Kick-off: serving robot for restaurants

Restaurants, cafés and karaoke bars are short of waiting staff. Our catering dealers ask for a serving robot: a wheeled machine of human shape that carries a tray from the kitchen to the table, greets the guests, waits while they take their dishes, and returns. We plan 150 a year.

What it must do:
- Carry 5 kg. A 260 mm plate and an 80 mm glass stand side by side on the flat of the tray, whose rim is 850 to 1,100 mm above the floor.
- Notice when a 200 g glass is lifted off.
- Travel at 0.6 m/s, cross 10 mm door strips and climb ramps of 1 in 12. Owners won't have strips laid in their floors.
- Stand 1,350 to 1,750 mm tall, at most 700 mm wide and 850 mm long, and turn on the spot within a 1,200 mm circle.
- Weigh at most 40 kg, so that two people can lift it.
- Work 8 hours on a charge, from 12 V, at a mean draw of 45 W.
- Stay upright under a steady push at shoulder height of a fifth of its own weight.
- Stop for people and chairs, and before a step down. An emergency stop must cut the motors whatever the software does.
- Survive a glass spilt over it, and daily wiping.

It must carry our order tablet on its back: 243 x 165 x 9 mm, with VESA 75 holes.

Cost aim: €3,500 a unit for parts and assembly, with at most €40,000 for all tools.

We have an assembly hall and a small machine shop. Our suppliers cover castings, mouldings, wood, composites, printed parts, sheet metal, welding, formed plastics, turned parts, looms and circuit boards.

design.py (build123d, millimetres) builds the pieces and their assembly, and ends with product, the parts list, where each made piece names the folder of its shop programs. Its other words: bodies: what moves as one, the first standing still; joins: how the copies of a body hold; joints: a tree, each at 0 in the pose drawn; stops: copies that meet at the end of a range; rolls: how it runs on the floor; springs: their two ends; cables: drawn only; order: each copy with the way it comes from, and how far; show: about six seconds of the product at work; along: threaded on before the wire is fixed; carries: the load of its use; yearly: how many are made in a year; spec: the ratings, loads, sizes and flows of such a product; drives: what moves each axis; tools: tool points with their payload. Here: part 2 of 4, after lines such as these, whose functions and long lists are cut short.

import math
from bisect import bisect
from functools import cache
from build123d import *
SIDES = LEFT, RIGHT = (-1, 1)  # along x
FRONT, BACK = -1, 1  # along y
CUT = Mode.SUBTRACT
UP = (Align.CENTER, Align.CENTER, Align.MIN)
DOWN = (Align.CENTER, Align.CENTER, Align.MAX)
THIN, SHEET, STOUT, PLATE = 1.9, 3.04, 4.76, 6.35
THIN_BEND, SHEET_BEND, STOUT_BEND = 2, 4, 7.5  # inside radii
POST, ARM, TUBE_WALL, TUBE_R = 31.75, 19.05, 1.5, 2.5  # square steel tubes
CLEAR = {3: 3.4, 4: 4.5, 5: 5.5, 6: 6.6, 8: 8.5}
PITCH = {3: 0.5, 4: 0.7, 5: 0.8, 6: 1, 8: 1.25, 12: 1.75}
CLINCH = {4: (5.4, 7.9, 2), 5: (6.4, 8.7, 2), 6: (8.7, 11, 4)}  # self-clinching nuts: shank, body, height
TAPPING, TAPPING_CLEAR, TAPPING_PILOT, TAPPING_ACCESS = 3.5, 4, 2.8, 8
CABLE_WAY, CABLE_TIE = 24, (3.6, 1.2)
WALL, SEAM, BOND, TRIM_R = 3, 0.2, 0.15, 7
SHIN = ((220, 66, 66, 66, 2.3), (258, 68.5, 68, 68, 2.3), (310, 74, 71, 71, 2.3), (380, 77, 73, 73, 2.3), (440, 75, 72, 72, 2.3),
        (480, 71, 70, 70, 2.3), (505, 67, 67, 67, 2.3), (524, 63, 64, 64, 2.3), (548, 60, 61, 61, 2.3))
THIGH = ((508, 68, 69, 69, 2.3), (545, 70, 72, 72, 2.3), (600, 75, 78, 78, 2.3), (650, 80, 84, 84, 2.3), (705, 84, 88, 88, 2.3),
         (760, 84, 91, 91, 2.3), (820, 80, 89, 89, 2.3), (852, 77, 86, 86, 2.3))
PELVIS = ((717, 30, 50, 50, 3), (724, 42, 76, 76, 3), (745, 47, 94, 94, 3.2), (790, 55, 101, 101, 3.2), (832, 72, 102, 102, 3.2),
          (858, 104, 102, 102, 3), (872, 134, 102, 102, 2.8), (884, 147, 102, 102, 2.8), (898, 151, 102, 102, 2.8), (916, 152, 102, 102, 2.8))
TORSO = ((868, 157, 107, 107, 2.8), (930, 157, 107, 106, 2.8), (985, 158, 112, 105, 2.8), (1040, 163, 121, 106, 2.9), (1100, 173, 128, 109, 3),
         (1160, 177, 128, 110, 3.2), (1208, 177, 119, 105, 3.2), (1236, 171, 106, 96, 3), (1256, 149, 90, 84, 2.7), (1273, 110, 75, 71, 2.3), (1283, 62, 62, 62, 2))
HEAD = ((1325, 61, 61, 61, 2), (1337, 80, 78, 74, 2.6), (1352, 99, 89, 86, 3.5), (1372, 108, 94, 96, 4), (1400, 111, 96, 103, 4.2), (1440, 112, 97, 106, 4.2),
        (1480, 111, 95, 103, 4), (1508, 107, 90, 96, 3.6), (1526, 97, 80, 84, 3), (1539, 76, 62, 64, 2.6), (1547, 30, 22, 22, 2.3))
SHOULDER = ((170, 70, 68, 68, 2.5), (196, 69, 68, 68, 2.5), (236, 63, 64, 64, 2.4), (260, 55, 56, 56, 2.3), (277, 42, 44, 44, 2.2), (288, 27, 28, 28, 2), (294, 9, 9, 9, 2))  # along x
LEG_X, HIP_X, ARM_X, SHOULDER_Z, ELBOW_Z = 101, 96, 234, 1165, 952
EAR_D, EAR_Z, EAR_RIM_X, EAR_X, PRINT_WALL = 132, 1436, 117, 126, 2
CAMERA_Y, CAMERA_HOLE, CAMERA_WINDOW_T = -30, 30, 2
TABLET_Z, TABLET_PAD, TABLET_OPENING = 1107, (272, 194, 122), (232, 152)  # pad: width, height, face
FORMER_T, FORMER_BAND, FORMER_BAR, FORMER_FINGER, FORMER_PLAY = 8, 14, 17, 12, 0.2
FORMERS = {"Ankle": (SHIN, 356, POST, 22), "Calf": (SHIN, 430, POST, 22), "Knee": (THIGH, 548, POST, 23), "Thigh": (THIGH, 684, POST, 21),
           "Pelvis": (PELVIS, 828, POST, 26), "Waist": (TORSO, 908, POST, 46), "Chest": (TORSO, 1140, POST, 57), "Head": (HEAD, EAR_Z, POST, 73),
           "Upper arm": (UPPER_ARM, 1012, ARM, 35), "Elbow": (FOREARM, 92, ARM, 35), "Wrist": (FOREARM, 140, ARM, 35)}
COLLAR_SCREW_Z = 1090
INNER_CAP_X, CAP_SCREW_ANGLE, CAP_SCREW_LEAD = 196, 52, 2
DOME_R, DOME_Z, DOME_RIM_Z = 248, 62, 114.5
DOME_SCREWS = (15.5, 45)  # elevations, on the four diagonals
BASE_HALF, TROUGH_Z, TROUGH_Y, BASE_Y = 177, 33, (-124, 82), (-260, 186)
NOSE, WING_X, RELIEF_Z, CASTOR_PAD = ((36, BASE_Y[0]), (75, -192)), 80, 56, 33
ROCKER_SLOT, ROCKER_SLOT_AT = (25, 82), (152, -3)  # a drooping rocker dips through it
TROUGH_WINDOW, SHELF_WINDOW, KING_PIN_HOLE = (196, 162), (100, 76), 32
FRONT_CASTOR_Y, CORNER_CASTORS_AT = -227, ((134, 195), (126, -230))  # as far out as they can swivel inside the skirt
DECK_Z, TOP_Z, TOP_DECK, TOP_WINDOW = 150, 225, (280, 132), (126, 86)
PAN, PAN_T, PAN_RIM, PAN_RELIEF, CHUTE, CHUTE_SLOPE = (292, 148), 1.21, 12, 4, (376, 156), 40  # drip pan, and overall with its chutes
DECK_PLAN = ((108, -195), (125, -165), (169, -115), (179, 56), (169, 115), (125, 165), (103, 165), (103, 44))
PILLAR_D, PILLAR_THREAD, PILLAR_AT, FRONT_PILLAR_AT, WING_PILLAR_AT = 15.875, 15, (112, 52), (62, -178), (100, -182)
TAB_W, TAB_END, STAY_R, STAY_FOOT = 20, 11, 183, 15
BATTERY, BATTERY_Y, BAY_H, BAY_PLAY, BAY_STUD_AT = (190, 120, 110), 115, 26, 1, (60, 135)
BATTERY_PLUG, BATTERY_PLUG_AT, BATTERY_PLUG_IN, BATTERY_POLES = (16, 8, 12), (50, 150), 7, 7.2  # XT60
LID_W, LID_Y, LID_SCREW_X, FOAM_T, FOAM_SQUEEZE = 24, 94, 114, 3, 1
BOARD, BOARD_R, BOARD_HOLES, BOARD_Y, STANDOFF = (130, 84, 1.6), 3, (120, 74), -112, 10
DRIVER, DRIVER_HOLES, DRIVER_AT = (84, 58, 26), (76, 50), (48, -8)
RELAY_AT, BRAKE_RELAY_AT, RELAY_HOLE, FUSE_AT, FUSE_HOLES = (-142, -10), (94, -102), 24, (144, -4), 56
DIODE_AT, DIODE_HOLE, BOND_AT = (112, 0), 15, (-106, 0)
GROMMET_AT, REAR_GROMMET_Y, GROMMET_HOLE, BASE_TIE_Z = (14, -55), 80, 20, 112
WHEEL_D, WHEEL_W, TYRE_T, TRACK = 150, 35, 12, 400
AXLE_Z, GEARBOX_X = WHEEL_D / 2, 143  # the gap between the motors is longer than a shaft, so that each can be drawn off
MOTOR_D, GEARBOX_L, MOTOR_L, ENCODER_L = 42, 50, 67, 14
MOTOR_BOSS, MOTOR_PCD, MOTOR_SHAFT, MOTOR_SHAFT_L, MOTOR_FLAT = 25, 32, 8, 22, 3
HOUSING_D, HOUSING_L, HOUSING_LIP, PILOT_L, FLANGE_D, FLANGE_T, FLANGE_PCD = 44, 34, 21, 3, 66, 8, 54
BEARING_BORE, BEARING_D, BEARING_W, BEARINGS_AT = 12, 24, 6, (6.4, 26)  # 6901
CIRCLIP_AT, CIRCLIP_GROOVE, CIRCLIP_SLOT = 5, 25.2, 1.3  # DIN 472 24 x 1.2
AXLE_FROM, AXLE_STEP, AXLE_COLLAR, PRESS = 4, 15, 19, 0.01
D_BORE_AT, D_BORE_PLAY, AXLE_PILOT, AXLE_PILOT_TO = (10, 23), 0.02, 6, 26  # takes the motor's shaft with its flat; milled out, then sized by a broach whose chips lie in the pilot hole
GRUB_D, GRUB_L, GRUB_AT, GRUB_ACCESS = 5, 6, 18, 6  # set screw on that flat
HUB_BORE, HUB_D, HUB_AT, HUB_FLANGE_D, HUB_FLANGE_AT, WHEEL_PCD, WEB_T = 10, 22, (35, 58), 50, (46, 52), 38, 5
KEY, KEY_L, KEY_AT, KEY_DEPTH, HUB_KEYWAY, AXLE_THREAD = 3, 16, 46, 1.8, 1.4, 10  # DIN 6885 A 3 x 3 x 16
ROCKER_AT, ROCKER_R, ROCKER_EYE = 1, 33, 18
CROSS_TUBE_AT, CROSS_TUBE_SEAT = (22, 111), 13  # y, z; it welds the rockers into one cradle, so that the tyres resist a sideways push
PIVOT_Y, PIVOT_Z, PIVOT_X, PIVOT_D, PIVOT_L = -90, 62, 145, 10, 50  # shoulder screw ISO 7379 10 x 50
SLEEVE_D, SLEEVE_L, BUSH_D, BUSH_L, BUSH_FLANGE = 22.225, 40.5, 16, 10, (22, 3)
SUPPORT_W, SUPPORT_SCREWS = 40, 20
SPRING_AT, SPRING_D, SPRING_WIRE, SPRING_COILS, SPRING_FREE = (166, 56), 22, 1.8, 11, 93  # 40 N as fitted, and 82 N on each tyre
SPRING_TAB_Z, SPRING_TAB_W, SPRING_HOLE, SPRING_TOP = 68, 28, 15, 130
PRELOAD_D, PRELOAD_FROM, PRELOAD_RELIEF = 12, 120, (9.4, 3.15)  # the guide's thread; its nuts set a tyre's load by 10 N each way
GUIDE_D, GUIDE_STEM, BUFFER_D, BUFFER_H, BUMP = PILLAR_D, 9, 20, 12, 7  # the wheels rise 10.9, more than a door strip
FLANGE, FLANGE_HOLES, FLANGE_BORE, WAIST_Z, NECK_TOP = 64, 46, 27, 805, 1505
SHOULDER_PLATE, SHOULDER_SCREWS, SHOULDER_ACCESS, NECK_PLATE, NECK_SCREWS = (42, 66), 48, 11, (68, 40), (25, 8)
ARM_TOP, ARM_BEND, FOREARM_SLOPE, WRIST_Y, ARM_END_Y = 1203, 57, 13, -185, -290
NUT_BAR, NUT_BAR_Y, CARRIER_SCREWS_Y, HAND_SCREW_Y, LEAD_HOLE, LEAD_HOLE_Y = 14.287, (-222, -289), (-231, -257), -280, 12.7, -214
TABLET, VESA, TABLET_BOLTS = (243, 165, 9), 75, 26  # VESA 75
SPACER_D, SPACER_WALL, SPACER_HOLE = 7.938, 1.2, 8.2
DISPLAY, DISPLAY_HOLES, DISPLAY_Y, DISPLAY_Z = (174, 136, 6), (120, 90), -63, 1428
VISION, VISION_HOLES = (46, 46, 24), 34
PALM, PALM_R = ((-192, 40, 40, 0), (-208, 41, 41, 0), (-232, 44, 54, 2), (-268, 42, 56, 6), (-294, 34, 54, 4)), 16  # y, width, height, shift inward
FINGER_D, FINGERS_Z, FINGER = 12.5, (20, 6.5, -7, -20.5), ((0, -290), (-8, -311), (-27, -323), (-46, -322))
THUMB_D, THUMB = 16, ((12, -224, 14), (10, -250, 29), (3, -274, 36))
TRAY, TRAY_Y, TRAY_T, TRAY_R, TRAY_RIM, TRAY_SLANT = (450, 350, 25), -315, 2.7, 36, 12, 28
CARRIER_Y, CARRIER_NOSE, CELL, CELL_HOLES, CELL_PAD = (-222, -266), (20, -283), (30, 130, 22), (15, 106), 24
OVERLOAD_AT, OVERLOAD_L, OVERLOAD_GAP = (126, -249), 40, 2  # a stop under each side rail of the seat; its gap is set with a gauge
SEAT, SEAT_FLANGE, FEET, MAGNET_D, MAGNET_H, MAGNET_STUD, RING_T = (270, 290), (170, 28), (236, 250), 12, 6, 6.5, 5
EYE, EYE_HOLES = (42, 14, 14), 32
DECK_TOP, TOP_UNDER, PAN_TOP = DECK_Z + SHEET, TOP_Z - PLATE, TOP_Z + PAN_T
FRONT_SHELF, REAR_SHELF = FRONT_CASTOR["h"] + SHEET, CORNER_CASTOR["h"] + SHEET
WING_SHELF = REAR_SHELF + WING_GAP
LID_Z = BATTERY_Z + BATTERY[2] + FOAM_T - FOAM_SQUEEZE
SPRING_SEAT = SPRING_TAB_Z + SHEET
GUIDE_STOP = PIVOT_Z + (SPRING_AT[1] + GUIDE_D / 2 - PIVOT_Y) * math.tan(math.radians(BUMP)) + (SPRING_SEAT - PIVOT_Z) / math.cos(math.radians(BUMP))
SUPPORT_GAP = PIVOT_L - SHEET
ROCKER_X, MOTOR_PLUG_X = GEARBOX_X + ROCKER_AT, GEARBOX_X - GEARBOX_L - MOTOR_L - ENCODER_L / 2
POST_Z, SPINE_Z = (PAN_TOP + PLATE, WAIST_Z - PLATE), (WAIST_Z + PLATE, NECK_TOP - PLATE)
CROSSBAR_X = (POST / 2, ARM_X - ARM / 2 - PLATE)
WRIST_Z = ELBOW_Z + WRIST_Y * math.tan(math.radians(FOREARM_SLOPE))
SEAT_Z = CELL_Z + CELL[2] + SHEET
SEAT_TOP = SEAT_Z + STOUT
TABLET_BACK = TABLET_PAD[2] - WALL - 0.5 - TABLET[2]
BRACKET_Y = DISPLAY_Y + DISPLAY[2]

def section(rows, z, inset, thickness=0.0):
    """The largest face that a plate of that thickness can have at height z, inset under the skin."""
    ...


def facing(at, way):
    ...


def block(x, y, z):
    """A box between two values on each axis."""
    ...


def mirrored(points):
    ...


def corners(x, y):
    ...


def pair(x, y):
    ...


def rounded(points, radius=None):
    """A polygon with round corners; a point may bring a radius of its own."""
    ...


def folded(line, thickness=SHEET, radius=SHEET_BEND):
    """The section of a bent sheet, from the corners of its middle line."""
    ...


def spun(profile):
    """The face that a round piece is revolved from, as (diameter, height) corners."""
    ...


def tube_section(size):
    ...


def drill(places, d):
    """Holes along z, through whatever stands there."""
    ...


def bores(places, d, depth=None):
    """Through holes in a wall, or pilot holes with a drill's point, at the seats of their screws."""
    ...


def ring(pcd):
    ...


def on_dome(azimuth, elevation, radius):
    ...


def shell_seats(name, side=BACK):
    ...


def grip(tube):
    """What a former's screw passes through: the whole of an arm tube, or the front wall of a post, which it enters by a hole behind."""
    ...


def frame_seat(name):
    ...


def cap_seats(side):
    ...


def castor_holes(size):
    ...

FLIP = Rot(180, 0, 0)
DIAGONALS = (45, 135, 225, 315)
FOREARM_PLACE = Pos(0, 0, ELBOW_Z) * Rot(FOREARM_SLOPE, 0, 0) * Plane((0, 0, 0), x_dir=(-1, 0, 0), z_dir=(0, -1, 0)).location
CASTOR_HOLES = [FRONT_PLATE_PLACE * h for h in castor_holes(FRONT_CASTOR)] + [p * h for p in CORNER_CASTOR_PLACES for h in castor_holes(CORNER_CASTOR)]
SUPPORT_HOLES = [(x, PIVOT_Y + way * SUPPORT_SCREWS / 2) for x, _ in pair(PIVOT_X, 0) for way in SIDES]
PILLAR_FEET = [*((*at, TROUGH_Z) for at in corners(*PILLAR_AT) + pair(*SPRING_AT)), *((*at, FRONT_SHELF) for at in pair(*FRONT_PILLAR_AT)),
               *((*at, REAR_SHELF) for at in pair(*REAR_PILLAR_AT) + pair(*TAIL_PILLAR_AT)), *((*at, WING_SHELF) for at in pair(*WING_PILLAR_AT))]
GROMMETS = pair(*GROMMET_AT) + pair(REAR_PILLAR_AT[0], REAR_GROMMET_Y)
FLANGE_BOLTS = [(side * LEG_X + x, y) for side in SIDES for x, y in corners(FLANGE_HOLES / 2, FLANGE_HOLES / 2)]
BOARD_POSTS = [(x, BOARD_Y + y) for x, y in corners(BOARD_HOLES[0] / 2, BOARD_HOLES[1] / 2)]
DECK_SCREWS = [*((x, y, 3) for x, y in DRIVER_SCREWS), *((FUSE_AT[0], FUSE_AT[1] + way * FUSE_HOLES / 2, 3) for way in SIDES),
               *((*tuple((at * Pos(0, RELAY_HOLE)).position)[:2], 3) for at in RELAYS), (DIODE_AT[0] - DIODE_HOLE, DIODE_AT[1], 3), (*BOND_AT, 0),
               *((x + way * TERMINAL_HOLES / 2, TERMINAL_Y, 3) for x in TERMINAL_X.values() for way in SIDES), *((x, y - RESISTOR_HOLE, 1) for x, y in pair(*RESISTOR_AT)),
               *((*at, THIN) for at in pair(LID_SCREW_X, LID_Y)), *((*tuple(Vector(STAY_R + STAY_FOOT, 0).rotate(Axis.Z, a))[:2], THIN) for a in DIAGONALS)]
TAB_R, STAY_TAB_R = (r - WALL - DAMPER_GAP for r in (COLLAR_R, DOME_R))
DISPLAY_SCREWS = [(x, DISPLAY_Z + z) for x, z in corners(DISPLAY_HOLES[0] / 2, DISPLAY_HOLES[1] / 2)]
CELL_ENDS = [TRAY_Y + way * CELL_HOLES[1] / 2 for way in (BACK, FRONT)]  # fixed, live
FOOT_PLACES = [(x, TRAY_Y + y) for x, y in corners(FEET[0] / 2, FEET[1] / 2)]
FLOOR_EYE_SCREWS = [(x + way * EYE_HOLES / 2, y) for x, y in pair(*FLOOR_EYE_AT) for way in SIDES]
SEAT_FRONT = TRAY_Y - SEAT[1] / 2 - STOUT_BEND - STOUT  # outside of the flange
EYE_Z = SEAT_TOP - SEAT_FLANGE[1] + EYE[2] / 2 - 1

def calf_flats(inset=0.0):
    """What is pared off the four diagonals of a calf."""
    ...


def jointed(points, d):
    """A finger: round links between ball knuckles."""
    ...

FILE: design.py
def palm(hand, inset):
    with BuildPart() as body:
        for y, width, height, shift in PALM:
            with BuildSketch(Plane.XZ.offset(-y)), Locations((-hand * shift, 0)):
                RectangleRounded(width - 2 * inset, height - 2 * inset, PALM_R - inset)
        loft()
    return body.part


def make_hand(hand):
    """Hollow, open at the wrist; slides over the arm tube and the carrier's end."""
    socket_y = CARRIER_SCREWS_Y[1] - 13
    with BuildPart() as piece:
        add(palm(hand, 0))
        fillet(piece.faces().sort_by(Axis.Y)[0].edges(), 6)
        add(palm(hand, PRINT_WALL) & block((-50, 50), (0, socket_y), (-50, 50)), mode=CUT)
        for z in FINGERS_Z:
            for part in jointed([(hand * x, y, z) for x, y in FINGER], FINGER_D):
                add(part)
        for part in jointed([(hand * x, y, z) for x, y, z in THUMB], THUMB_D):
            add(part)
        add(block((-ARM / 2 - 0.2, ARM / 2 + 0.2), (0, ARM_END_Y - 0.5), (-ARM / 2, ARM / 2 + 0.4)), mode=CUT)
        add(block((0, -hand * 40), (0, socket_y), (-ARM / 2 - PLATE - 0.6, 4)), mode=CUT)  # way in for the carrier and the lead
        with Locations(*(Pos(0, y, -ARM / 2 - PLATE) * FLIP for y in (*CARRIER_SCREWS_Y, HAND_SCREW_Y))):
            Cylinder(5.5, 30, align=UP, mode=CUT)
            Cylinder(CLEAR[5] / 2, 2 * PLATE + 2, mode=CUT)
    return piece.part


def make_left_hand():
    return make_hand(LEFT)


def make_right_hand():
    return make_hand(RIGHT)


def tray_well(inset):
    """The tray's hollow, or with a negative inset its underside."""
    slant, depth = math.tan(math.radians(TRAY_SLANT)), TRAY[2] - TRAY_T
    grow = -inset / math.cos(math.radians(TRAY_SLANT)) - TRAY_RIM
    with BuildPart() as well:
        with BuildSketch(Plane.XY.offset(TRAY[2])):
            RectangleRounded(TRAY[0] + 2 * grow, TRAY[1] + 2 * grow, TRAY_R + grow + depth * slant)
        extrude(amount=inset - depth, taper=TRAY_SLANT)
        fillet(well.faces().sort_by(Axis.Z)[0].edges(), 8 - inset)
    return well.part


def make_tray():
    with BuildPart() as tray:
        with BuildSketch(Plane.XY.offset(TRAY[2])):
            RectangleRounded(*TRAY[:2], TRAY_R)
        extrude(amount=-TRAY_T)
        add(tray_well(-TRAY_T))
        add(tray_well(0), mode=CUT)
    return tray.part


def make_tray_ring():
    with BuildPart() as piece:
        Cylinder(MAGNET_D / 2 + 6, RING_T, align=DOWN)
        Hole(MAGNET_D / 2 + 0.5)
    return piece.part


def make_tray_disc():
    """Bonded under the tray, inside a ring; a magnet on the seat holds it."""
    with BuildPart() as disc:
        Cylinder(MAGNET_D / 2, THIN, align=DOWN)
    return disc.part


# ---------------------------------------------------------------- Formers

def former_seats(name):
    """The screws that go into a former's edge, each with the depth of its pilot hole."""
    seats = shell_seats(name) + (shell_seats(name, FRONT) if name == "Head" else [])
    return [(place, 14) for place in seats] + [(frame_seat(name), grip(FORMERS[name][2]) + 14)]


@cache
def make_former(name):
    """Bonded into a front half; its slot slides over the tube, and the back half is screwed to its horns."""
    rows, z, tube, _ = FORMERS[name]
    slot, bar = tube / 2 + FORMER_PLAY, -tube / 2 - FORMER_BAR
    with BuildSketch() as windows:
        if tube == POST:
            add(section(rows, z, WALL + FORMER_BAND))
            with Locations((0, bar)):
                Rectangle(600, FORMER_BAR, align=(Align.CENTER, Align.MIN), mode=CUT)
                Rectangle(2 * (slot + FORMER_FINGER), 300 if rows in (SHIN, THIGH, PELVIS) else FORMER_BAR + tube, align=(Align.CENTER, Align.MIN), mode=CUT)
            Rectangle(FORMER_FINGER, 600, mode=CUT)
        with Locations((0, -tube / 2)):
            Rectangle(2 * slot, 300, align=(Align.CENTER, Align.MIN))
        if rows in (TORSO, HEAD):  # open behind, for the tablet and the leads
            with Locations((0, tube / 2)):
                Rectangle(2 * abs(shell_seats(name)[0].position.X) - 36, 300, align=(Align.CENTER, Align.MIN))
        if rows == HEAD:  # open in front, for the display
            with Locations((0, BRACKET_Y + 8)):
                Rectangle(600, 300, align=(Align.CENTER, Align.MAX))
    with BuildPart() as former:
        with BuildSketch(Plane.XY.offset(z - FORMER_T / 2)):
            add(section(rows, z, WALL + BOND, FORMER_T))
            add(windows.sketch, mode=CUT)
        extrude(amount=FORMER_T)
        if rows == SHIN:
            add(calf_flats(WALL + BOND), mode=CUT)
        for place, depth in former_seats(name):
            add(bores([place], TAPPING_PILOT, depth), mode=CUT)
    return former.part


def make_ankle_former():
    return make_former("Ankle")


def make_calf_former():
    return make_former("Calf")


def make_knee_former():
    return make_former("Knee")


def make_thigh_former():
    return make_former("Thigh")


def make_pelvis_former():
    return make_former("Pelvis")


def make_waist_former():
    return make_former("Waist")


def make_chest_former():
    return make_former("Chest")


def make_head_former():
    return make_former("Head")


def make_upper_arm_former():
    return make_former("Upper arm")


def make_elbow_former():
    return make_former("Elbow")


def make_wrist_former():
    return make_former("Wrist")


def cap_former_seats(x):
    k = x == ARM_X
    return [(cap_seats(side)[k], 14) for side in (FRONT, BACK)] + [(cap_frame_seat(x), 46 if k else grip(POST) + 14)]


def cap_frame_seat(x):
    return facing((0, ARM / 2 + FORMER_PLAY + FORMER_FINGER if x == ARM_X else grip(POST) - POST / 2, x), (0, 1, 0))


def make_inner_cap_former():
    """Slides onto the crossbar; both halves of the shoulder cap are screwed to it."""
    with BuildPart() as former:
        with BuildSketch(Plane.XY.offset(INNER_CAP_X - FORMER_T / 2)):
            add(section(SHOULDER, INNER_CAP_X, WALL + BOND, FORMER_T))
            add(rounded([(-POST / 2 - FORMER_PLAY, -POST / 2), (POST / 2 + FORMER_PLAY, -POST / 2), (POST / 2 + FORMER_PLAY, 100), (-POST / 2 - FORMER_PLAY, 100)]), mode=CUT)
            with Locations((POST / 2 + FORMER_FINGER, 0)):
                Rectangle(100, 200, align=(Align.MIN, Align.CENTER), mode=CUT)
            with Locations((-POST / 2 - 16, 0)):
                SlotOverall(22, 14, rotation=0, mode=CUT)  # way for the tray's lead
        extrude(amount=FORMER_T)
        for place, depth in cap_former_seats(INNER_CAP_X):
            add(bores([place], TAPPING_PILOT, depth), mode=CUT)
    return former.part


def make_outer_cap_former():
    """Straddles the top of the arm tube."""
    slot, top = ARM / 2 + FORMER_PLAY, SHOULDER_Z - ARM_TOP - 10
    with BuildPart() as former:
        with BuildSketch(Plane.XY.offset(ARM_X - FORMER_T / 2)):
            add(section(SHOULDER, ARM_X, WALL + BOND, FORMER_T))
            for way in SIDES:
                add(rounded([(-22, way * (slot + FORMER_FINGER), 4), (100, way * (slot + FORMER_FINGER), 0), (100, way * 100, 0), (-50, way * 100, 0)]), mode=CUT)
            add(rounded([(top, -slot, 4), (12, -slot, 0), (12, -100, 0), (100, -100, 0), (100, 100, 0), (12, 100, 0), (12, slot, 0), (top, slot, 4)]), mode=CUT)
        extrude(amount=FORMER_T)
        for place, depth in cap_former_seats(ARM_X):
            add(bores([place], TAPPING_PILOT, depth), mode=CUT)
    return former.part


# ---------------------------------------------------------------- Chassis

def make_bottom_plate():
    """One bent plate: a trough for the drives, a shelf behind it, and in front a high nose between two wings, all for the castors."""
    high, low, shelf, wing = (z - SHEET / 2 for z in (FRONT_SHELF, TROUGH_Z, REAR_SHELF, WING_SHELF))
    (rear_x, rear_y), (wing_x, wing_y) = CORNER_CASTORS_AT
    ear, tail, edge, tip = rear_x + CASTOR_PAD, rear_y + CASTOR_PAD, wing_x + CASTOR_PAD, wing_y - CASTOR_PAD
    trough = [(TROUGH_Y[0], low), (TROUGH_Y[1], low), (TROUGH_Y[1], shelf), (tail, shelf)]
    with BuildPart() as plate:
        extrude(Plane.YZ * folded([(tip, wing), (TROUGH_Y[0], wing), *trough]), BASE_HALF, both=True)
        add(block((-WING_X, WING_X), (tip, 0), (RELIEF_Z, DECK_Z)), mode=CUT)
        extrude(Plane.YZ * folded([(BASE_Y[0], high), (TROUGH_Y[0], high), (TROUGH_Y[0], RELIEF_Z)]), NOSE[1][0], both=True)
        with BuildSketch():
            for side in SIDES:
                add(rounded([(side * x, y) for x, y in (*NOSE, (NOSE[1][0], BASE_Y[0]))]))
                add(rounded([(side * x, y) for x, y in ((edge - 4, tip), (BASE_HALF, tip), (BASE_HALF, TROUGH_Y[0] - 16), (edge, TROUGH_Y[0] - 32), (edge, tip + 4))]))
                add(rounded([(side * x, y) for x, y in ((ear - 6, tail), (BASE_HALF, tail), (BASE_HALF, TROUGH_Y[1] + 12), (ear, TROUGH_Y[1] + 24), (ear, tail - 6))]))
            add(rounded(mirrored([(rear_x - CASTOR_PAD, tail, 0), (rear_x - CASTOR_PAD, BASE_Y[1], 12)])))
            with Locations(*pair(*ROCKER_SLOT_AT)):
                RectangleRounded(*ROCKER_SLOT, 5)
            with Locations((0, sum(TROUGH_Y) / 2)):
                RectangleRounded(*TROUGH_WINDOW, 20)
            with Locations((0, sum(BASE_Y[1:] + TROUGH_Y[1:]) / 2)):
                RectangleRounded(*SHELF_WINDOW, 12)
            with Locations((0, FRONT_CASTOR_Y), *pair(rear_x, rear_y), *pair(wing_x, wing_y)):
                Circle(KING_PIN_HOLE / 2)
        extrude(amount=DECK_Z, mode=CUT)
        with BuildSketch(Plane.XZ.offset(-TROUGH_Y[0])), Locations((0, (high + low) / 2)):
            SlotOverall(100, 26)
        extrude(amount=SHEET, both=True, mode=CUT)
        add(drill(PILLAR_FEET + SUPPORT_HOLES, CLEAR[6]) + drill(pair(*BAY_STUD_AT), CLEAR[4]), mode=CUT)
        add(drill([h.position for h in CASTOR_HOLES], CLINCH[6][0]), mode=CUT)
    return plate.part


def tab_line(radius, elevation):
    """The middle of a tab that lies against the dome: its point under the screw, and the way up along it."""
    out = Vector(1, 0).rotate(Axis.Z, elevation)
    return Vector(0, DOME_Z) + out * radius, Vector(-out.Y, out.X)


def make_middle_deck():
    """Carries the electrics; skirt and dome are screwed to its four tabs."""
    middle = DECK_Z + SHEET / 2
    at, up = tab_line(TAB_R - SHEET / 2, DOME_SCREWS[0])
    line = [(STAY_R, middle), at + up * ((middle - at.Y) / up.Y), at - up * TAB_END]
    with BuildPart() as deck:
        with BuildSketch(Plane.XY.offset(DECK_Z)):
            add(rounded(mirrored(DECK_PLAN), 6))
            with Locations((0, BOARD_Y)):
                RectangleRounded(BOARD_HOLES[0] - 24, BOARD_HOLES[1] - 20, 10, mode=CUT)
        extrude(amount=SHEET)
        for angle in DIAGONALS:
            extrude(Rot(0, 0, angle) * (Plane.XZ * folded(line)), TAB_W / 2, both=True)
        add(bores([on_dome(a, DOME_SCREWS[0], TAB_R) for a in DIAGONALS], CLINCH[5][0]), mode=CUT)
        add(drill(PILLAR_FEET, CLEAR[6]) + drill(GROMMETS, GROMMET_HOLE), mode=CUT)
        add(drill(DECK_SCREWS, CLINCH[4][0]) + drill(BOARD_POSTS, 4.2), mode=CUT)  # clinch nuts and standoffs
    return deck.part


def make_top_deck():
    with BuildPart() as deck:
        with BuildSketch(Plane.XY.offset(TOP_UNDER)):
            RectangleRounded(*TOP_DECK, 16)
            RectangleRounded(*TOP_WINDOW, 16, mode=CUT)
        extrude(amount=PLATE)
        add(drill(corners(*PILLAR_AT), CLEAR[6]) + drill(FLANGE_BOLTS, CLINCH[6][0]) + drill(pair(LEG_X, 0), CABLE_WAY), mode=CUT)
    return deck.part


def make_drip_pan():
    """Clamped under the legs' feet. It catches what runs down inside the shins, and leads it out past the middle deck's edges."""
    middle, rim_end = TOP_Z + PAN_T / 2, TOP_DECK[0] / 2 - PAN_RELIEF
    lip = middle - (CHUTE[0] - PAN[0]) / 2 * math.tan(math.radians(CHUTE_SLOPE))
    with BuildPart() as pan:
        extrude(Plane.XZ * folded(mirrored([(CHUTE[0] / 2, lip), (PAN[0] / 2, middle)]), PAN_T, THIN_BEND), CHUTE[1] / 2, both=True)
        for side in SIDES:
            add(block((-TOP_DECK[0] / 2, TOP_DECK[0] / 2), (side * (PAN[1] / 2 - PAN_RELIEF), side * CHUTE[1]), (TOP_Z, PAN_TOP)), mode=CUT)
        extrude(Plane.YZ * folded(mirrored([(PAN[1] / 2, TOP_Z + PAN_RIM), (PAN[1] / 2, middle)]), PAN_T, THIN_BEND), rim_end, both=True)
        add(drill(corners(*PILLAR_AT) + FLANGE_BOLTS, CLEAR[6]) + drill(pair(LEG_X, 0), FLANGE_BORE), mode=CUT)
    return pan.part


def tapped_end(z, way, d=6, depth=PILLAR_THREAD):
    """The corners of a blind tapped hole in an end face, from its mouth to the drill's point."""
    core, bottom = d - PITCH[d], depth + 4 * PITCH[d]
    return [(d, z), (d, z + way * depth), (core, z + way * depth), (core, z + way * bottom), (0, z + way * (bottom + 0.3 * core))]


def make_pillar(foot):
    """Tapped M6 at both ends; stands on a face at that height and carries the middle deck."""
    length = DECK_Z - foot
    with BuildPart() as pillar:
        revolve(spun([*tapped_end(0, 1)[::-1], (PILLAR_D - 1, 0), (PILLAR_D, 0.5), (PILLAR_D, length - 0.5), (PILLAR_D - 1, length), *tapped_end(length, -1)]), Axis.Z)
    return pillar.part


def make_long_pillar():
    return make_pillar(TROUGH_Z)


def make_front_pillar():
    return make_pillar(FRONT_SHELF)


def make_rear_pillar():
    return make_pillar(REAR_SHELF)


def make_wing_pillar():
    return make_pillar(WING_SHELF)


def make_upper_pillar():
    with BuildPart() as pillar:
        Cylinder(PILLAR_D / 2, TOP_UNDER - DECK_TOP, align=UP)
        chamfer(pillar.edges().filter_by(GeomType.CIRCLE), 0.5)
        Hole(CLEAR[6] / 2)
    return pillar.part


def make_dome_stay():
    at, up = tab_line(STAY_TAB_R - THIN / 2, DOME_SCREWS[1])
    foot = DECK_TOP + THIN / 2
    line = [(STAY_R + STAY_FOOT + 8, foot), (STAY_R, foot), at + up * ((STAY_R - at.X) / up.X), at + up * TAB_END]
    with BuildPart() as stay:
        extrude(Plane.XZ * folded(line, THIN, THIN_BEND), TAB_W / 2, both=True)
        add(bores([on_dome(0, DOME_SCREWS[1], STAY_TAB_R)], CLINCH[5][0]) + drill([(STAY_R + STAY_FOOT, 0)], CLEAR[4]), mode=CUT)
    return stay.part


def make_battery_bay():
    half = [size / 2 + BAY_PLAY + THIN / 2 + THIN_BEND for size in BATTERY[:2]]
    with BuildPart() as bay:
        for plane, across, along in ((Plane.XZ, *half), (Plane.YZ, *half[::-1])):
            line = [(-across, BAY_H), (-across, THIN / 2), (across, THIN / 2), (across, BAY_H)]
            extrude(plane * folded(line, THIN, THIN_BEND), along - 8, both=True)
        add(drill(pair(BAY_STUD_AT[0], BAY_STUD_AT[1] - BATTERY_Y), 4), mode=CUT)
    return bay.part


def make_battery_lid():
    half, foot, top = BATTERY[0] / 2 + 4, DECK_TOP + THIN / 2, LID_Z + THIN / 2
    with BuildPart() as lid:
        extrude(Plane.XZ * folded(mirrored([(LID_SCREW_X + 8, foot), (half, foot), (half, top)]), THIN, THIN_BEND), LID_W / 2, both=True)
        add(drill(pair(LID_SCREW_X, 0), CLEAR[4]), mode=CUT)
    return lid.part


def make_main_board():
    with BuildPart() as board:
        with BuildSketch():
            RectangleRounded(*BOARD[:2], BOARD_R)
            with GridLocations(*BOARD_HOLES, 2, 2):
                Circle(1.6, mode=CUT)
        extrude(amount=BOARD[2])
    return board.part


# ---------------------------------------------------------------- Drives

def make_rocker(hand):
    y0, y1, arm = SPRING_AT[1] - SPRING_TAB_W / 2, SPRING_AT[1] + SPRING_TAB_W / 2, SPRING_TAB_Z + 12
    crown = [(CROSS_TUBE_AT[0] + way * (CROSS_TUBE_SEAT + 2), CROSS_TUBE_AT[1] + CROSS_TUBE_SEAT, 8) for way in (BACK, FRONT)]
    line = [(ROCKER_X + SHEET / 2, arm), (ROCKER_X + SHEET / 2, SPRING_TAB_Z + SHEET / 2), (SPRING_AT[0] + SPRING_TAB_W / 2, SPRING_TAB_Z + SHEET / 2)]
    with BuildPart() as rocker:
        with BuildSketch(Plane.YZ.offset(hand * ROCKER_X)):
            add(rounded([(PIVOT_Y - ROCKER_EYE, PIVOT_Z - ROCKER_EYE, 16), (-24, AXLE_Z - ROCKER_R, 0), (ROCKER_R, AXLE_Z - ROCKER_R, 25), (ROCKER_R, arm, 2),
                         (y1, arm, 0), (y1, arm + 16, 6), *crown, (PIVOT_Y - ROCKER_EYE, PIVOT_Z + ROCKER_EYE - 4, 16)]))
            with Locations((PIVOT_Y, PIVOT_Z)):
                Circle(SLEEVE_D / 2 + 0.15, mode=CUT)
            with Locations((0, AXLE_Z)):
                Circle(HOUSING_D / 2 + 0.15, mode=CUT)
                with PolarLocations(FLANGE_PCD / 2, 4, 45):
                    Circle(CLEAR[5] / 2, mode=CUT)
        extrude(amount=hand * SHEET)
        extrude(Plane.XZ.offset(-y0) * folded([(hand * x, z) for x, z in line]), y1 - y0, dir=(0, 1, 0))
        add(drill([(hand * SPRING_AT[0], SPRING_AT[1])], SPRING_HOLE), mode=CUT)
    return rocker.part


def make_left_rocker():
    return make_rocker(LEFT)


def make_right_rocker():
    return make_rocker(RIGHT)


def make_cross_tube():
    with BuildPart() as tube:
        extrude(tube_section(ARM), ROCKER_X, both=True)
    return tube.part


def make_pivot_sleeve():
    with BuildPart() as sleeve:
        Cylinder(SLEEVE_D / 2, SLEEVE_L)
        Hole(BUSH_D / 2)
        chamfer(sleeve.edges().filter_by(GeomType.CIRCLE), 0.5)
    return sleeve.part


def make_support():
    """The shoulder passes through the ear at +x and seats on the other."""
    half, height = (SUPPORT_GAP + SHEET) / 2, PIVOT_Z - TROUGH_Z
    with BuildPart() as support:
        extrude(Plane.XZ * folded(mirrored([(half, height + 16), (half, SHEET / 2)])), SUPPORT_W / 2, both=True)
        extrude(Plane.YZ * rounded(mirrored([(SUPPORT_W / 2, -1, 0), (SUPPORT_W / 2, height + 16, 14)])), 50, both=True, mode=Mode.INTERSECT)
        add(bores([facing((half, 0, height), (1, 0, 0))], PIVOT_D + 0.2) + bores([facing((-half, 0, height), (-1, 0, 0))], CLEAR[8]), mode=CUT)
        add(drill([(0, way * SUPPORT_SCREWS / 2) for way in SIDES], CLINCH[6][0]), mode=CUT)
    return support.part


def make_bearing_housing():
    flange = ROCKER_AT + SHEET, ROCKER_AT + SHEET + FLANGE_T
    lip = BEARINGS_AT[1] + BEARING_W
    with BuildPart() as housing:
        revolve(spun([(MOTOR_BOSS + 1, 0), (HOUSING_D - 1, 0), (HOUSING_D, 0.5), (HOUSING_D, flange[0]), (FLANGE_D, flange[0]), (FLANGE_D, flange[1]), (HOUSING_D, flange[1]),
                      (HOUSING_D, HOUSING_L - 0.5), (HOUSING_D - 1, HOUSING_L), (HOUSING_LIP, HOUSING_L), (HOUSING_LIP, lip), (BEARING_D, lip),
                      (BEARING_D, CIRCLIP_AT + CIRCLIP_SLOT), (CIRCLIP_GROOVE, CIRCLIP_AT + CIRCLIP_SLOT), (CIRCLIP_GROOVE, CIRCLIP_AT), (BEARING_D, CIRCLIP_AT),
                      (BEARING_D, PILOT_L + 0.5), (MOTOR_BOSS + 0.1, PILOT_L), (MOTOR_BOSS + 0.1, 0.45)]), Axis.Z)
        add(drill([p.position for p in ring(MOTOR_PCD)], CLEAR[4]) + drill([p.position for p in ring(FLANGE_PCD)], 5), mode=CUT)  # the flange is tapped M5
        add(cross_holes([GRUB_AT], GRUB_ACCESS, (1, 0, 0)), mode=CUT)  # for the set screw and its key
    return housing.part


def d_bore():
    with BuildSketch() as bore:
        Circle(MOTOR_SHAFT / 2)
        with Locations((MOTOR_FLAT + D_BORE_PLAY, 0)):
            Rectangle(MOTOR_SHAFT, MOTOR_SHAFT, align=(Align.MIN, Align.CENTER), mode=CUT)
    return bore.sketch


def make_axle():
    """Its D-shaped bore takes the torque from the flat of the motor's shaft, and a set screw takes up the play."""
    journal, end = BEARING_BORE + PRESS, HUB_AT[1] - 0.5
    collar = BEARINGS_AT[0] + BEARING_W, BEARINGS_AT[1]
    with BuildPart() as axle:
        revolve(spun([(0, AXLE_PILOT_TO + 0.3 * AXLE_PILOT), (AXLE_PILOT, AXLE_PILOT_TO), (AXLE_PILOT, D_BORE_AT[0] + 0.3 * (MOTOR_SHAFT - AXLE_PILOT)), (MOTOR_SHAFT, D_BORE_AT[0]),
                      (MOTOR_SHAFT, AXLE_FROM), (journal - 1, AXLE_FROM), (journal, AXLE_FROM + 0.5),
                      (journal, collar[0]), (AXLE_STEP, collar[0]), (AXLE_STEP, collar[0] + 1), (AXLE_COLLAR, collar[0] + 1), (AXLE_COLLAR, collar[1] - 1),
                      (AXLE_STEP, collar[1] - 1), (AXLE_STEP, collar[1]), (journal, collar[1]), (journal, HUB_AT[0] - 0.4), (journal - 0.8, HUB_AT[0]),
                      (HUB_BORE - 0.02, HUB_AT[0]), (HUB_BORE - 0.02, end - 0.5), (HUB_BORE - 1.02, end), *tapped_end(end, -1, 4, AXLE_THREAD)]), Axis.Z)
        with BuildSketch(Plane.YZ.offset(HUB_BORE / 2 - KEY_DEPTH)), Locations((0, KEY_AT)):
            SlotOverall(KEY_L, KEY, rotation=90)
        extrude(amount=KEY, mode=CUT)
        extrude(Plane.XY.offset(D_BORE_AT[0]) * d_bore(), D_BORE_AT[1] - D_BORE_AT[0], mode=CUT)
        with BuildSketch(Plane.YZ), Locations((0, GRUB_AT)):
            Circle(GRUB_D / 2)  # tapped M5
        extrude(amount=AXLE_COLLAR, mode=CUT)
    return axle.part


def make_wheel_hub():
    (start, end), (low, high) = HUB_AT, HUB_FLANGE_AT
    with BuildPart() as hub:
        revolve(spun([(HUB_BORE, start), (HUB_D - 1, start), (HUB_D, start + 0.5), (HUB_D, low), (HUB_FLANGE_D, low), (HUB_FLANGE_D, high), (HUB_D, high),
                      (HUB_D, end - 0.5), (HUB_D - 1, end), (HUB_BORE, end)]), Axis.Z)
        add(block((0, HUB_BORE / 2 + HUB_KEYWAY), (-KEY / 2, KEY / 2), HUB_AT), mode=CUT)
        add(drill([p.position for p in ring(WHEEL_PCD)], 5), mode=CUT)  # tapped M5
    return hub.part


def make_spring_guide():
    """A pillar too. Its shoulder ends the wheel's rise, and two nuts on its M12 thread set the spring."""
    (length, stop, neck), (relief, width) = (z - TROUGH_Z for z in (DECK_Z, GUIDE_STOP, PRELOAD_FROM)), PRELOAD_RELIEF
    with BuildPart() as guide:
        revolve(spun([*tapped_end(0, 1)[::-1], (GUIDE_STEM - 0.6, 0), (GUIDE_STEM, 0.3), (GUIDE_STEM, stop), (GUIDE_D, stop), (GUIDE_D, neck), (relief, neck), (relief, neck + width),
                      (PRELOAD_D, neck + width), (PRELOAD_D, length - 1), (PRELOAD_D - 2, length), *tapped_end(length, -1)]), Axis.Z)
    return guide.part


def make_spring():
    return make_ring(SPRING_D - 2 * SPRING_WIRE, SPRING_D, SPRING_TOP - SPRING_SEAT)


def make_droop_buffer():
    return make_ring(GUIDE_STEM - 0.3, BUFFER_D, BUFFER_H)


# ---------------------------------------------------------------- Frame

def former_heights(*names):
    return [FORMERS[name][1] for name in names]


def wall_places(heights, side):
    return [facing((0, side * POST / 2, z), (0, side, 0)) for z in heights]


def former_holes(heights):
    return bores(wall_places(heights, FRONT), TAPPING_CLEAR) + bores(wall_places(heights, BACK), TAPPING_ACCESS)


def make_leg_post():
    with BuildPart() as post:
        extrude(Plane.XY.offset(POST_Z[0]) * tube_section(POST), POST_Z[1] - POST_Z[0])
        add(former_holes(former_heights("Ankle", "Calf", "Knee", "Thigh")), mode=CUT)
    return post.part

def cross_holes(heights, d, way=(0, 1, 0)):
    return [facing((0, 0, z), way) * Pos(0, 0, -POST) * Solid.make_cylinder(d / 2, 2 * POST) for z in heights]


def make_flange(hole):
    with BuildPart() as flange:
        with BuildSketch():
            RectangleRounded(FLANGE, FLANGE, 8)
            Circle(FLANGE_BORE / 2, mode=CUT)
            with GridLocations(FLANGE_HOLES, FLANGE_HOLES, 2, 2):
                Circle(hole / 2, mode=CUT)
        extrude(amount=PLATE)
    return flange.part


def make_foot_flange():
    return make_flange(CLEAR[6])


def make_hip_flange():
    return make_flange(6)  # tapped M6


def make_waist_plate():
    with BuildPart() as plate:
        with BuildSketch():
            RectangleRounded(2 * LEG_X + FLANGE, FLANGE, 8)
        extrude(amount=PLATE)
        add(drill(FLANGE_BOLTS, CLEAR[6]) + drill(pair(LEG_X, 0), CABLE_WAY) + drill([(0, 0)], 12), mode=CUT)
    return plate.part


def tablet_bolts():
    return [TABLET_Z + way * TABLET_BOLTS / 2 for way in SIDES]


def make_spine():
    with BuildPart() as spine:
        extrude(Plane.XY.offset(SPINE_Z[0]) * tube_section(POST), SPINE_Z[1] - SPINE_Z[0])
        add(former_holes(former_heights("Pelvis", "Waist", "Chest", "Head")) + cross_holes(tablet_bolts(), SPACER_HOLE, (1, 0, 0)), mode=CUT)
    return spine.part


def make_spine_spacer():
    """Lies across the spine, so that a tablet bolt can't crush it."""
    return make_ring(SPACER_D - 2 * SPACER_WALL, SPACER_D, POST)


def make_crossbar():
    with BuildPart() as bar:
        extrude(Plane.XY.offset(CROSSBAR_X[0]) * tube_section(POST), CROSSBAR_X[1] - CROSSBAR_X[0])
        add(former_holes([INNER_CAP_X]), mode=CUT)
    return bar.part


def make_shoulder_plate():
    with BuildPart() as plate:
        with BuildSketch():
            RectangleRounded(*SHOULDER_PLATE[::-1], 5)
            with GridLocations(SHOULDER_SCREWS, 0, 2, 1):
                Circle(3, mode=CUT)  # tapped M6
        extrude(amount=PLATE)
    return plate.part


def make_neck_plate():
    with BuildPart() as plate:
        with BuildSketch():
            RectangleRounded(*NECK_PLATE, 5)
            with Locations(*pair(*NECK_SCREWS)):
                Circle(3, mode=CUT)  # tapped M6
        extrude(amount=PLATE)
    return plate.part


def shoulder_screw_heights():
    return [SHOULDER_Z + way * SHOULDER_SCREWS / 2 for way in SIDES]


def arm_frame_seats():
    upper = frame_seat("Upper arm")
    return [upper, Pos(0, 0, COLLAR_SCREW_Z - upper.position.Z) * upper, FOREARM_PLACE * frame_seat("Elbow"), FOREARM_PLACE * frame_seat("Wrist")]


def shoulder_seats(side):
    return [facing((side * ARM / 2, 0, z), (side, 0, 0)) for z in shoulder_screw_heights()]


def lead_seat(hand):
    return facing((-hand * ARM / 2, LEAD_HOLE_Y, WRIST_Z), (-hand, 0, 0))


def make_arm_tube(hand):
    """The shoulder screws go in through its outer wall, and clamp the inner one."""
    with BuildPart() as tube:
        with BuildLine() as path:
            FilletPolyline((0, 0, ARM_TOP), (0, 0, ELBOW_Z), (0, WRIST_Y, WRIST_Z), (0, ARM_END_Y, WRIST_Z), radius=ARM_BEND)
        sweep(Plane.XY.offset(ARM_TOP) * tube_section(ARM), path.line)
        add(bores(shoulder_seats(-hand), CLEAR[6]) + bores(shoulder_seats(hand), SHOULDER_ACCESS) + cross_holes([SHOULDER_Z], TAPPING_CLEAR), mode=CUT)
        add([place * Pos(0, 0, -ARM - 1) * Solid.make_cylinder(TAPPING_CLEAR / 2, ARM + 2) for place in arm_frame_seats()], mode=CUT)
        add(bores([Pos(0, y, WRIST_Z - ARM / 2) * FLIP for y in (*CARRIER_SCREWS_Y, HAND_SCREW_Y)], CLEAR[5]), mode=CUT)
        add(bores([lead_seat(hand)], LEAD_HOLE), mode=CUT)
    return tube.part


def make_left_arm_tube():
    return make_arm_tube(LEFT)


def make_right_arm_tube():
    return make_arm_tube(RIGHT)


def make_nut_bar():
    """Lies on the floor of an arm tube, clear of its weld bead."""
    with BuildPart() as bar:
        with BuildSketch(Plane.XZ.offset(-NUT_BAR_Y[0])):
            RectangleRounded(NUT_BAR, NUT_BAR, 1.5)
        extrude(amount=NUT_BAR_Y[0] - NUT_BAR_Y[1])
        add(drill([(0, y) for y in (*CARRIER_SCREWS_Y, HAND_SCREW_Y)], 5), mode=CUT)  # tapped M5
    return bar.part


def make_tablet_bracket():
    """One of two; the other is turned over."""
    inner, back = POST / 2 + THIN / 2, TABLET_BACK - THIN / 2
    with BuildPart() as bracket:
        extrude(folded([(inner, -POST / 2 + 4), (inner, back), (VESA / 2 + 10, back)], THIN, THIN_BEND), VESA / 2 + 9, both=True)
        extrude(Plane.YZ * rounded([(-POST / 2 + 4, -22, 4), (24, -22, 0), (back - 20, -VESA / 2 - 9, 0), (back + 5, -VESA / 2 - 9, 0),
                                    (back + 5, VESA / 2 + 9, 0), (back - 20, VESA / 2 + 9, 0), (24, 22, 0), (-POST / 2 + 4, 22, 4)]), 100, mode=Mode.INTERSECT)
        add(cross_holes([z - TABLET_Z for z in tablet_bolts()], CLEAR[5], (1, 0, 0)), mode=CUT)
        add(bores([facing((VESA / 2, back, way * VESA / 2), (0, 1, 0)) for way in SIDES], CLEAR[4]), mode=CUT)
    return bracket.part


def vision_screws():
    return pair(VISION_HOLES / 2, CAMERA_Y - 6)


def make_head_bracket():
    """Holds the face display on its front, and the vision unit on its top."""
    y, top, low = BRACKET_Y + THIN / 2, NECK_TOP + THIN / 2, DISPLAY_Z - DISPLAY_HOLES[1] / 2 - 10
    half, narrow = DISPLAY_HOLES[0] / 2 + 10, NECK_PLATE[0] / 2 + 2
    with BuildPart() as bracket:
        extrude(Plane.YZ * folded([(y, low), (y, top), (NECK_PLATE[1] / 2, top)], THIN, THIN_BEND), half, both=True)
        with BuildSketch(Plane.XZ):
            add(rounded(mirrored([(half, low, 6), (half, NECK_TOP - 16, 6), (narrow, NECK_TOP - 16, 2), (narrow, NECK_TOP + 10, 0)])))
            with Locations((0, DISPLAY_Z)):
                RectangleRounded(90, 70, 10, mode=CUT)
        extrude(amount=100, both=True, mode=Mode.INTERSECT)
        add(bores([facing((x, y, z), (0, 1, 0)) for x, z in DISPLAY_SCREWS], CLEAR[3]), mode=CUT)
        add(bores([Pos(*at, top) for at in pair(*NECK_SCREWS)], CLEAR[6]) + bores([Pos(*at, top) for at in vision_screws()], CLEAR[3]), mode=CUT)
    return bracket.part


def make_carrier():
    """Joins the hands, and carries the load cell and the overload stops."""
    back, front = CARRIER_Y
    with BuildPart() as carrier:
        with BuildSketch():
            add(rounded(mirrored([(ARM_X + ARM / 2, back, 3), (ARM_X + ARM / 2, front, 3), (120, front, 0), (*CARRIER_NOSE, 12)])))
        extrude(amount=-PLATE)
        add(drill([(x, y) for x, _ in pair(ARM_X, 0) for y in CARRIER_SCREWS_Y], CLEAR[5]) + drill(pair(CELL_HOLES[0] / 2, CELL_ENDS[0]), CLEAR[6]), mode=CUT)
        add(drill(pair(*OVERLOAD_AT), 6), mode=CUT)  # tapped M6
    return carrier.part


def make_cell_spacer():
    with BuildPart() as spacer:
        with BuildSketch():
            RectangleRounded(CELL[0] + 4, CELL_PAD, 2)
        extrude(amount=SHEET)
        add(drill(pair(CELL_HOLES[0] / 2, 0), CLEAR[6]), mode=CUT)
    return spacer.part


def make_tray_seat():
    y, middle = SEAT_FRONT + STOUT / 2, SEAT_Z + STOUT / 2
    with BuildPart() as plate:
        with BuildSketch(Plane.XY.offset(SEAT_Z)), Locations((0, TRAY_Y)):
            RectangleRounded(SEAT[0], SEAT[1] - 8, 14)
            for side in SIDES:
                add(rounded([(side * 44, -46, 10), (side * 118, -92, 8), (side * 118, 90, 8)]), mode=CUT)
            add(rounded([(0, 4, 12), (89, 122, 8), (-89, 122, 8)]), mode=CUT)
            add(rounded([(-30, -84, 8), (30, -84, 8), (92, -120, 4), (-92, -120, 4)]), mode=CUT)
        extrude(amount=STOUT)
        extrude(Plane.YZ * folded([(y + 24, middle), (y, middle), (y, SEAT_TOP - SEAT_FLANGE[1])], STOUT, STOUT_BEND), SEAT_FLANGE[0] / 2, both=True)
        add(drill(pair(CELL_HOLES[0] / 2, CELL_ENDS[1]), CLEAR[6]) + drill(FOOT_PLACES, 4), mode=CUT)  # tapped M4 for the magnets
        add(drill(FLOOR_EYE_SCREWS, CLEAR[3]), mode=CUT)
        add(bores([facing((x, y, z), (0, -1, 0)) for x, z in pair(EYE_HOLES / 2, EYE_Z)], CLEAR[3]) + bores([facing((0, y, EYE_Z), (0, -1, 0))], 5), mode=CUT)
    return plate.part


# ---------------------------------------------------------------- Bought parts, drawn by their outsides; a ball bearing as its two rings

BUTTON_HEADS = {3: (5.7, 1.65, 2), 4: (7.6, 2.2, 2.5), 5: (9.5, 2.75, 3), 6: (10.5, 3.3, 4)}  # ISO 7380: diameter, height, key
CAP_HEADS = {4: (7, 4, 3), 5: (8.5, 5, 4), 6: (10, 6, 5)}  # ISO 4762
LOCK_NUTS = {3: (5.5, 2.4, 4), 4: (7, 3.2, 5), 5: (8, 4.7, 6.2), 8: (13, 6.8, 9.2)}  # flats, hexagon, height
RELAY_BLADES = ((-8, 6), (8, 6), (-8, 22), (8, 22), (0, 14))  # 86, 85, 30, 87, 87a


def make_ring(bore, d, height, align=UP):
    with BuildPart() as piece:
        Cylinder(d / 2, height, align=align)
        Hole(bore / 2)
    return piece.part


def make_turned(profile):
    with BuildPart() as piece:
        revolve(spun(profile), Axis.Z)
    return piece.part


def make_socket_screw(profile, key, depth):
    with BuildPart() as screw:
        revolve(spun(profile), Axis.Z)
        with BuildSketch(Plane.XY.offset(profile[-1][1])):
            RegularPolygon(key / 2, 6, major_radius=False)
        extrude(amount=-depth, mode=CUT)
    return screw.part


def shank(d, length):
    return [(0, -length), (0.8 * d, -length), (d, 0.1 * d - length), (d, 0)]


@cache
def make_button_screw(d, length):
    head, height, key = BUTTON_HEADS[d]
    return make_socket_screw([*shank(d, length), (head, 0), (head, 0.15 * height), (0.84 * head, 0.6 * height), (0.52 * head, height), (0, height)], key, 0.6 * height)


def make_cap_screw(d, length):
    head, height, key = CAP_HEADS[d]
    return make_socket_screw([*shank(d, length), (head, 0), (head, 0.9 * height), (0.9 * head, height), (0, height)], key, 0.55 * height)


def make_set_screw(d, length):
    return make_socket_screw([*shank(d, length), (0, 0)], d / 2, d / 2)


def make_pivot_screw():
    return make_socket_screw([*shank(8, 13), (PIVOT_D, 0), (PIVOT_D, PIVOT_L), (16, PIVOT_L), (16, PIVOT_L + 6.4), (14.8, PIVOT_L + 7), (0, PIVOT_L + 7)], 5, 4.2)


@cache
def make_tapping_screw(length):
    with BuildPart() as screw:
        revolve(spun([(0, -length), (0.7, -length), (TAPPING, 2.8 - length), (TAPPING, 0), (6.6, 0), (6.6, 1.7), (4.5, 2.9), (0, 2.9)]), Axis.Z)
        with BuildSketch(Plane.XY.offset(2.9)):
            Rectangle(3.6, 0.8)
            Rectangle(0.8, 3.6)
        extrude(amount=-1.8, mode=CUT)
    return screw.part


def make_hex_nut(d, flats, height):
    with BuildPart() as nut:
        with BuildSketch():
            RegularPolygon(flats / 2, 6, major_radius=False)
            Circle(d / 2, mode=CUT)
        extrude(amount=height)
    return nut.part


def make_lock_nut(d):
    flats, hexagon, height = LOCK_NUTS[d]
    with BuildPart() as nut:
        add(make_hex_nut(d, flats, hexagon))
        revolve(spun([(d, hexagon), (0.94 * flats, hexagon), (0.8 * flats, height), (d, height)]), Axis.Z)
    return nut.part


def make_clinch_nut(d):
    hole, body, height = CLINCH[d]
    return make_turned([(d, -0.9), (hole, -0.9), (hole, 0), (body, 0), (body, height), (d, height)])


def make_key():
    with BuildPart() as key:
        with BuildSketch():
            SlotOverall(KEY_L, KEY)
        extrude(amount=KEY)
        chamfer(key.edges().filter_by(Plane.XY), 0.2)
    return key.part


def make_circlip():
    with BuildPart() as clip:
        add(make_ring(CIRCLIP_GROOVE - 5.2, CIRCLIP_GROOVE - 0.02, 1.2))
        add(block((-2.6, 2.6), (-20, 0), (0, 2)), mode=CUT)
    return clip.part


def make_bush():
    return make_turned([(PIVOT_D + 0.04, BUSH_FLANGE[1]), (BUSH_FLANGE[0], BUSH_FLANGE[1]), (BUSH_FLANGE[0], 0), (BUSH_D + 0.03, 0), (BUSH_D + 0.03, 0.4 + BUSH_FLANGE[1] - BUSH_L),
                        (BUSH_D - 0.8, BUSH_FLANGE[1] - BUSH_L), (PIVOT_D + 0.04, BUSH_FLANGE[1] - BUSH_L)])


def make_gearbox():
    with BuildPart() as box:
        revolve(spun([(0, -GEARBOX_L), (MOTOR_D, -GEARBOX_L), (MOTOR_D, -9.5), (MOTOR_D - 0.8, -9.5), (MOTOR_D - 0.8, -9), (MOTOR_D, -9), (MOTOR_D, 0),
                      (MOTOR_BOSS, 0), (MOTOR_BOSS, 2.5), (MOTOR_SHAFT + 0.2, 2.5), (MOTOR_SHAFT + 0.2, -8), (0, -8)]), Axis.Z)
        with Locations(*ring(MOTOR_PCD)):
            Cylinder(2, 16, mode=CUT)
    return box.part


def make_motor():
    """The can, and the encoder under its cap, with its plug."""
    can, end = -GEARBOX_L - MOTOR_L, -GEARBOX_L - MOTOR_L - ENCODER_L
    with BuildPart() as motor:
        revolve(spun([(0, end), (36, end), (38, end + 1), (38, can), (MOTOR_D - 3, can), (MOTOR_D - 0.2, can + 1.4), (MOTOR_D - 0.2, -GEARBOX_L), (0, -GEARBOX_L)]), Axis.Z)
        add(block((0, 25), (-7.5, 7.5), (end + 4, end + 10)))
    return motor.part


def make_motor_shaft():
    with BuildPart() as shaft:
        revolve(spun([(0, -8), (MOTOR_SHAFT - 0.02, -8), (MOTOR_SHAFT - 0.02, MOTOR_SHAFT_L - 0.4), (MOTOR_SHAFT - 0.8, MOTOR_SHAFT_L), (0, MOTOR_SHAFT_L)]), Axis.Z)
        add(block((MOTOR_FLAT, 9), (-9, 9), (6, MOTOR_SHAFT_L)), mode=CUT)
    return shaft.part


def wheel_faces():
    return [TRACK / 2 - GEARBOX_X + way * WHEEL_W / 2 for way in SIDES]


def make_wheel():
    (inner, outer), rim, web = wheel_faces(), WHEEL_D - 2 * TYRE_T, HUB_FLANGE_AT[1]
    with BuildPart() as wheel:
        revolve(spun([(HUB_D + 0.06, web), (rim - 7, web), (rim - 5, inner), (rim, inner), (rim, outer), (rim - 5, outer), (rim - 7, web + WEB_T), (HUB_D + 0.06, web + WEB_T)]), Axis.Z)
        add(drill([p.position for p in ring(WHEEL_PCD)], CLEAR[5]) + drill([p.position for p in PolarLocations(42, 8).local_locations], 24), mode=CUT)
    return wheel.part


def make_tyre():
    with BuildPart() as tyre:
        with Locations((0, 0, wheel_faces()[0])):
            Cylinder(WHEEL_D / 2, WHEEL_W, align=UP)
        fillet(tyre.edges().filter_by(GeomType.CIRCLE), 6)
        Hole(WHEEL_D / 2 - TYRE_T)
    return tyre.part


def make_castor_plate(size):
    (length, width, t), (race, rise), axle = size["plate"], size["race"], size["axle"]
    floor = 2 * t + rise
    with BuildPart() as plate:
        with BuildSketch():
            RectangleRounded(length, width, 2.5 * t)
            with Locations(*castor_holes(size)):
                Circle(size["holes"][2] / 2, mode=CUT)
        extrude(amount=-t)
        revolve(spun([(0, -t), (0.72 * race, -t), (0.92 * race, -t - 0.45 * rise), (axle + 2, -t - 0.45 * rise), (axle + 2, -floor - 0.2),
                      (1.6 * axle + 2, -floor - 0.2), (1.2 * axle, -floor - 0.3 * axle), (0, -floor - 0.3 * axle)]), Axis.Z)  # upper race and king pin
    return plate.part


def castor_axle(size):
    return Location((-size["trail"], 0, size["d"] / 2 - size["h"]), (90, 0, 0))


def make_castor_fork(size):
    t, (race, rise), axle, hub = size["plate"][2], size["race"], size["axle"], size["hub"]
    top, at = -t - rise, castor_axle(size).position
    with BuildPart() as fork:
        extrude(Plane.YZ * folded(mirrored([((hub + t) / 2, -size["h"]), ((hub + t) / 2, top - t / 2)]), t, 1.5 * t), size["d"], both=True)
        extrude(Plane.XZ * rounded([(race / 2, top, 0), (-race / 2, top, 0), (at.X - 1.8 * axle, at.Z - 1.2 * axle, axle), (at.X + axle, at.Z - 1.2 * axle, axle), (race / 2, top - rise, 0)]),
                hub, both=True, mode=Mode.INTERSECT)
        revolve(spun([(0, top), (race, top), (0.92 * race, top + rise / 2), (0, top + rise / 2)]), Axis.Z)  # lower race
        Cylinder(axle / 2 + 1.1, 2 * (rise + 2 * t), mode=CUT)
        with Locations(castor_axle(size)):
            Cylinder(axle / 2, hub + 2 * t)
        for side in SIDES:  # the axle's head and nut
            with BuildSketch(Plane((at.X, side * (hub / 2 + t), at.Z), (1, 0, 0), (0, side, 0))):
                RegularPolygon(0.8 * axle, 6, major_radius=False)
            extrude(amount=0.65 * axle)
    return fork.part


def make_castor_wheel(size):
    with BuildPart() as wheel:
        with Locations(castor_axle(size)):
            Cylinder(size["d"] / 2, size["w"])
        fillet(wheel.edges().filter_by(GeomType.CIRCLE), 0.16 * size["w"])
        with Locations(*(castor_axle(size) * Pos(0, 0, side * size["w"] / 2) for side in SIDES)):
            Cylinder(0.33 * size["d"], 0.6 * size["w"], mode=CUT)
        with Locations(castor_axle(size)):
            Cylinder(0.9 * size["axle"] + 2, size["hub"] - 0.4)
            Cylinder(size["axle"] / 2 + 0.1, size["hub"], mode=CUT)
    return wheel.part


def make_battery():
    """Its only contacts lie sunk in an insulated socket."""
    with BuildPart() as battery:
        Box(*BATTERY, align=UP)
        fillet(battery.edges().filter_by(Axis.Z), 6)
        with BuildSketch(Plane.XY.offset(BATTERY[2])), Locations((BATTERY_PLUG_AT[0], BATTERY_PLUG_AT[1] - BATTERY_Y)):
            SlotOverall(BATTERY_PLUG[0] - 2, BATTERY_PLUG[1] - 2)
        extrude(amount=-BATTERY_PLUG_IN - 0.5, mode=CUT)
    return battery.part


def make_battery_plug():
    with BuildPart() as plug:
        Box(*BATTERY_PLUG, align=UP)
        fillet(plug.edges().filter_by(Axis.Z), 1.5)
        with BuildSketch():
            SlotOverall(BATTERY_PLUG[0] - 2 + 2 * PRESS, BATTERY_PLUG[1] - 2 + 2 * PRESS)
        extrude(amount=-BATTERY_PLUG_IN)
        chamfer(plug.edges().group_by(Axis.Z)[0], 0.5)
        add(drill(pair(BATTERY_POLES / 2, 0), 3.8), mode=CUT)  # for the wires and their contacts
    return plug.part


def make_foam_strip():
    with BuildPart() as strip:
        Box(BATTERY[0] - 30, LID_W - 4, FOAM_T, align=DOWN)
    return strip.part


def make_servo_driver():
    length, width, height = DRIVER
    with BuildPart() as driver:
        Box(length, width, 3, align=UP)
        Box(length - 20, width - 12, height - 8, align=UP)
        with Locations((0, 0, height - 8)), GridLocations(7.5, 0, 9, 1):
            Box(2, width - 12, 8, align=UP)  # fins
        with Locations((0, 3 - width / 2, 3)):
            Box(length - 24, 6, 11, align=UP)  # terminals
        add(drill(corners(DRIVER_HOLES[0] / 2, DRIVER_HOLES[1] / 2), CLEAR[4]), mode=CUT)
    return driver.part


def make_relay(blades):
    with BuildPart() as relay:
        Box(28, 28, 28, align=UP)
        add(block((-8, 8), (0, RELAY_HOLE + 7), (0, 3)))
        with Locations(*(Pos(x, -14, z) for x, z in RELAY_BLADES[:blades])):
            Box(6.3, 22, 0.8)
        add(drill([(0, RELAY_HOLE)], CLEAR[4]), mode=CUT)
    return relay.part


def make_fuse_holder():
    with BuildPart() as holder:
        with BuildSketch():
            SlotOverall(FUSE_HOLES + 14, 16, rotation=90)
        extrude(amount=3)
        Box(32, 38, 26, align=UP)
        add(drill([(0, way * FUSE_HOLES / 2) for way in SIDES], CLEAR[4]), mode=CUT)
    return holder.part


def make_charge_diode():
    with BuildPart() as diode:
        Box(20, 24, 14, align=UP)
        add(block((-DIODE_HOLE - 5, 0), (-8, 8), (0, 3)))
        with Locations((0, 0, 9)):
            Box(6.3, 40, 0.8)  # blades
        add(drill([(-DIODE_HOLE, 0)], CLEAR[4]), mode=CUT)
    return diode.part
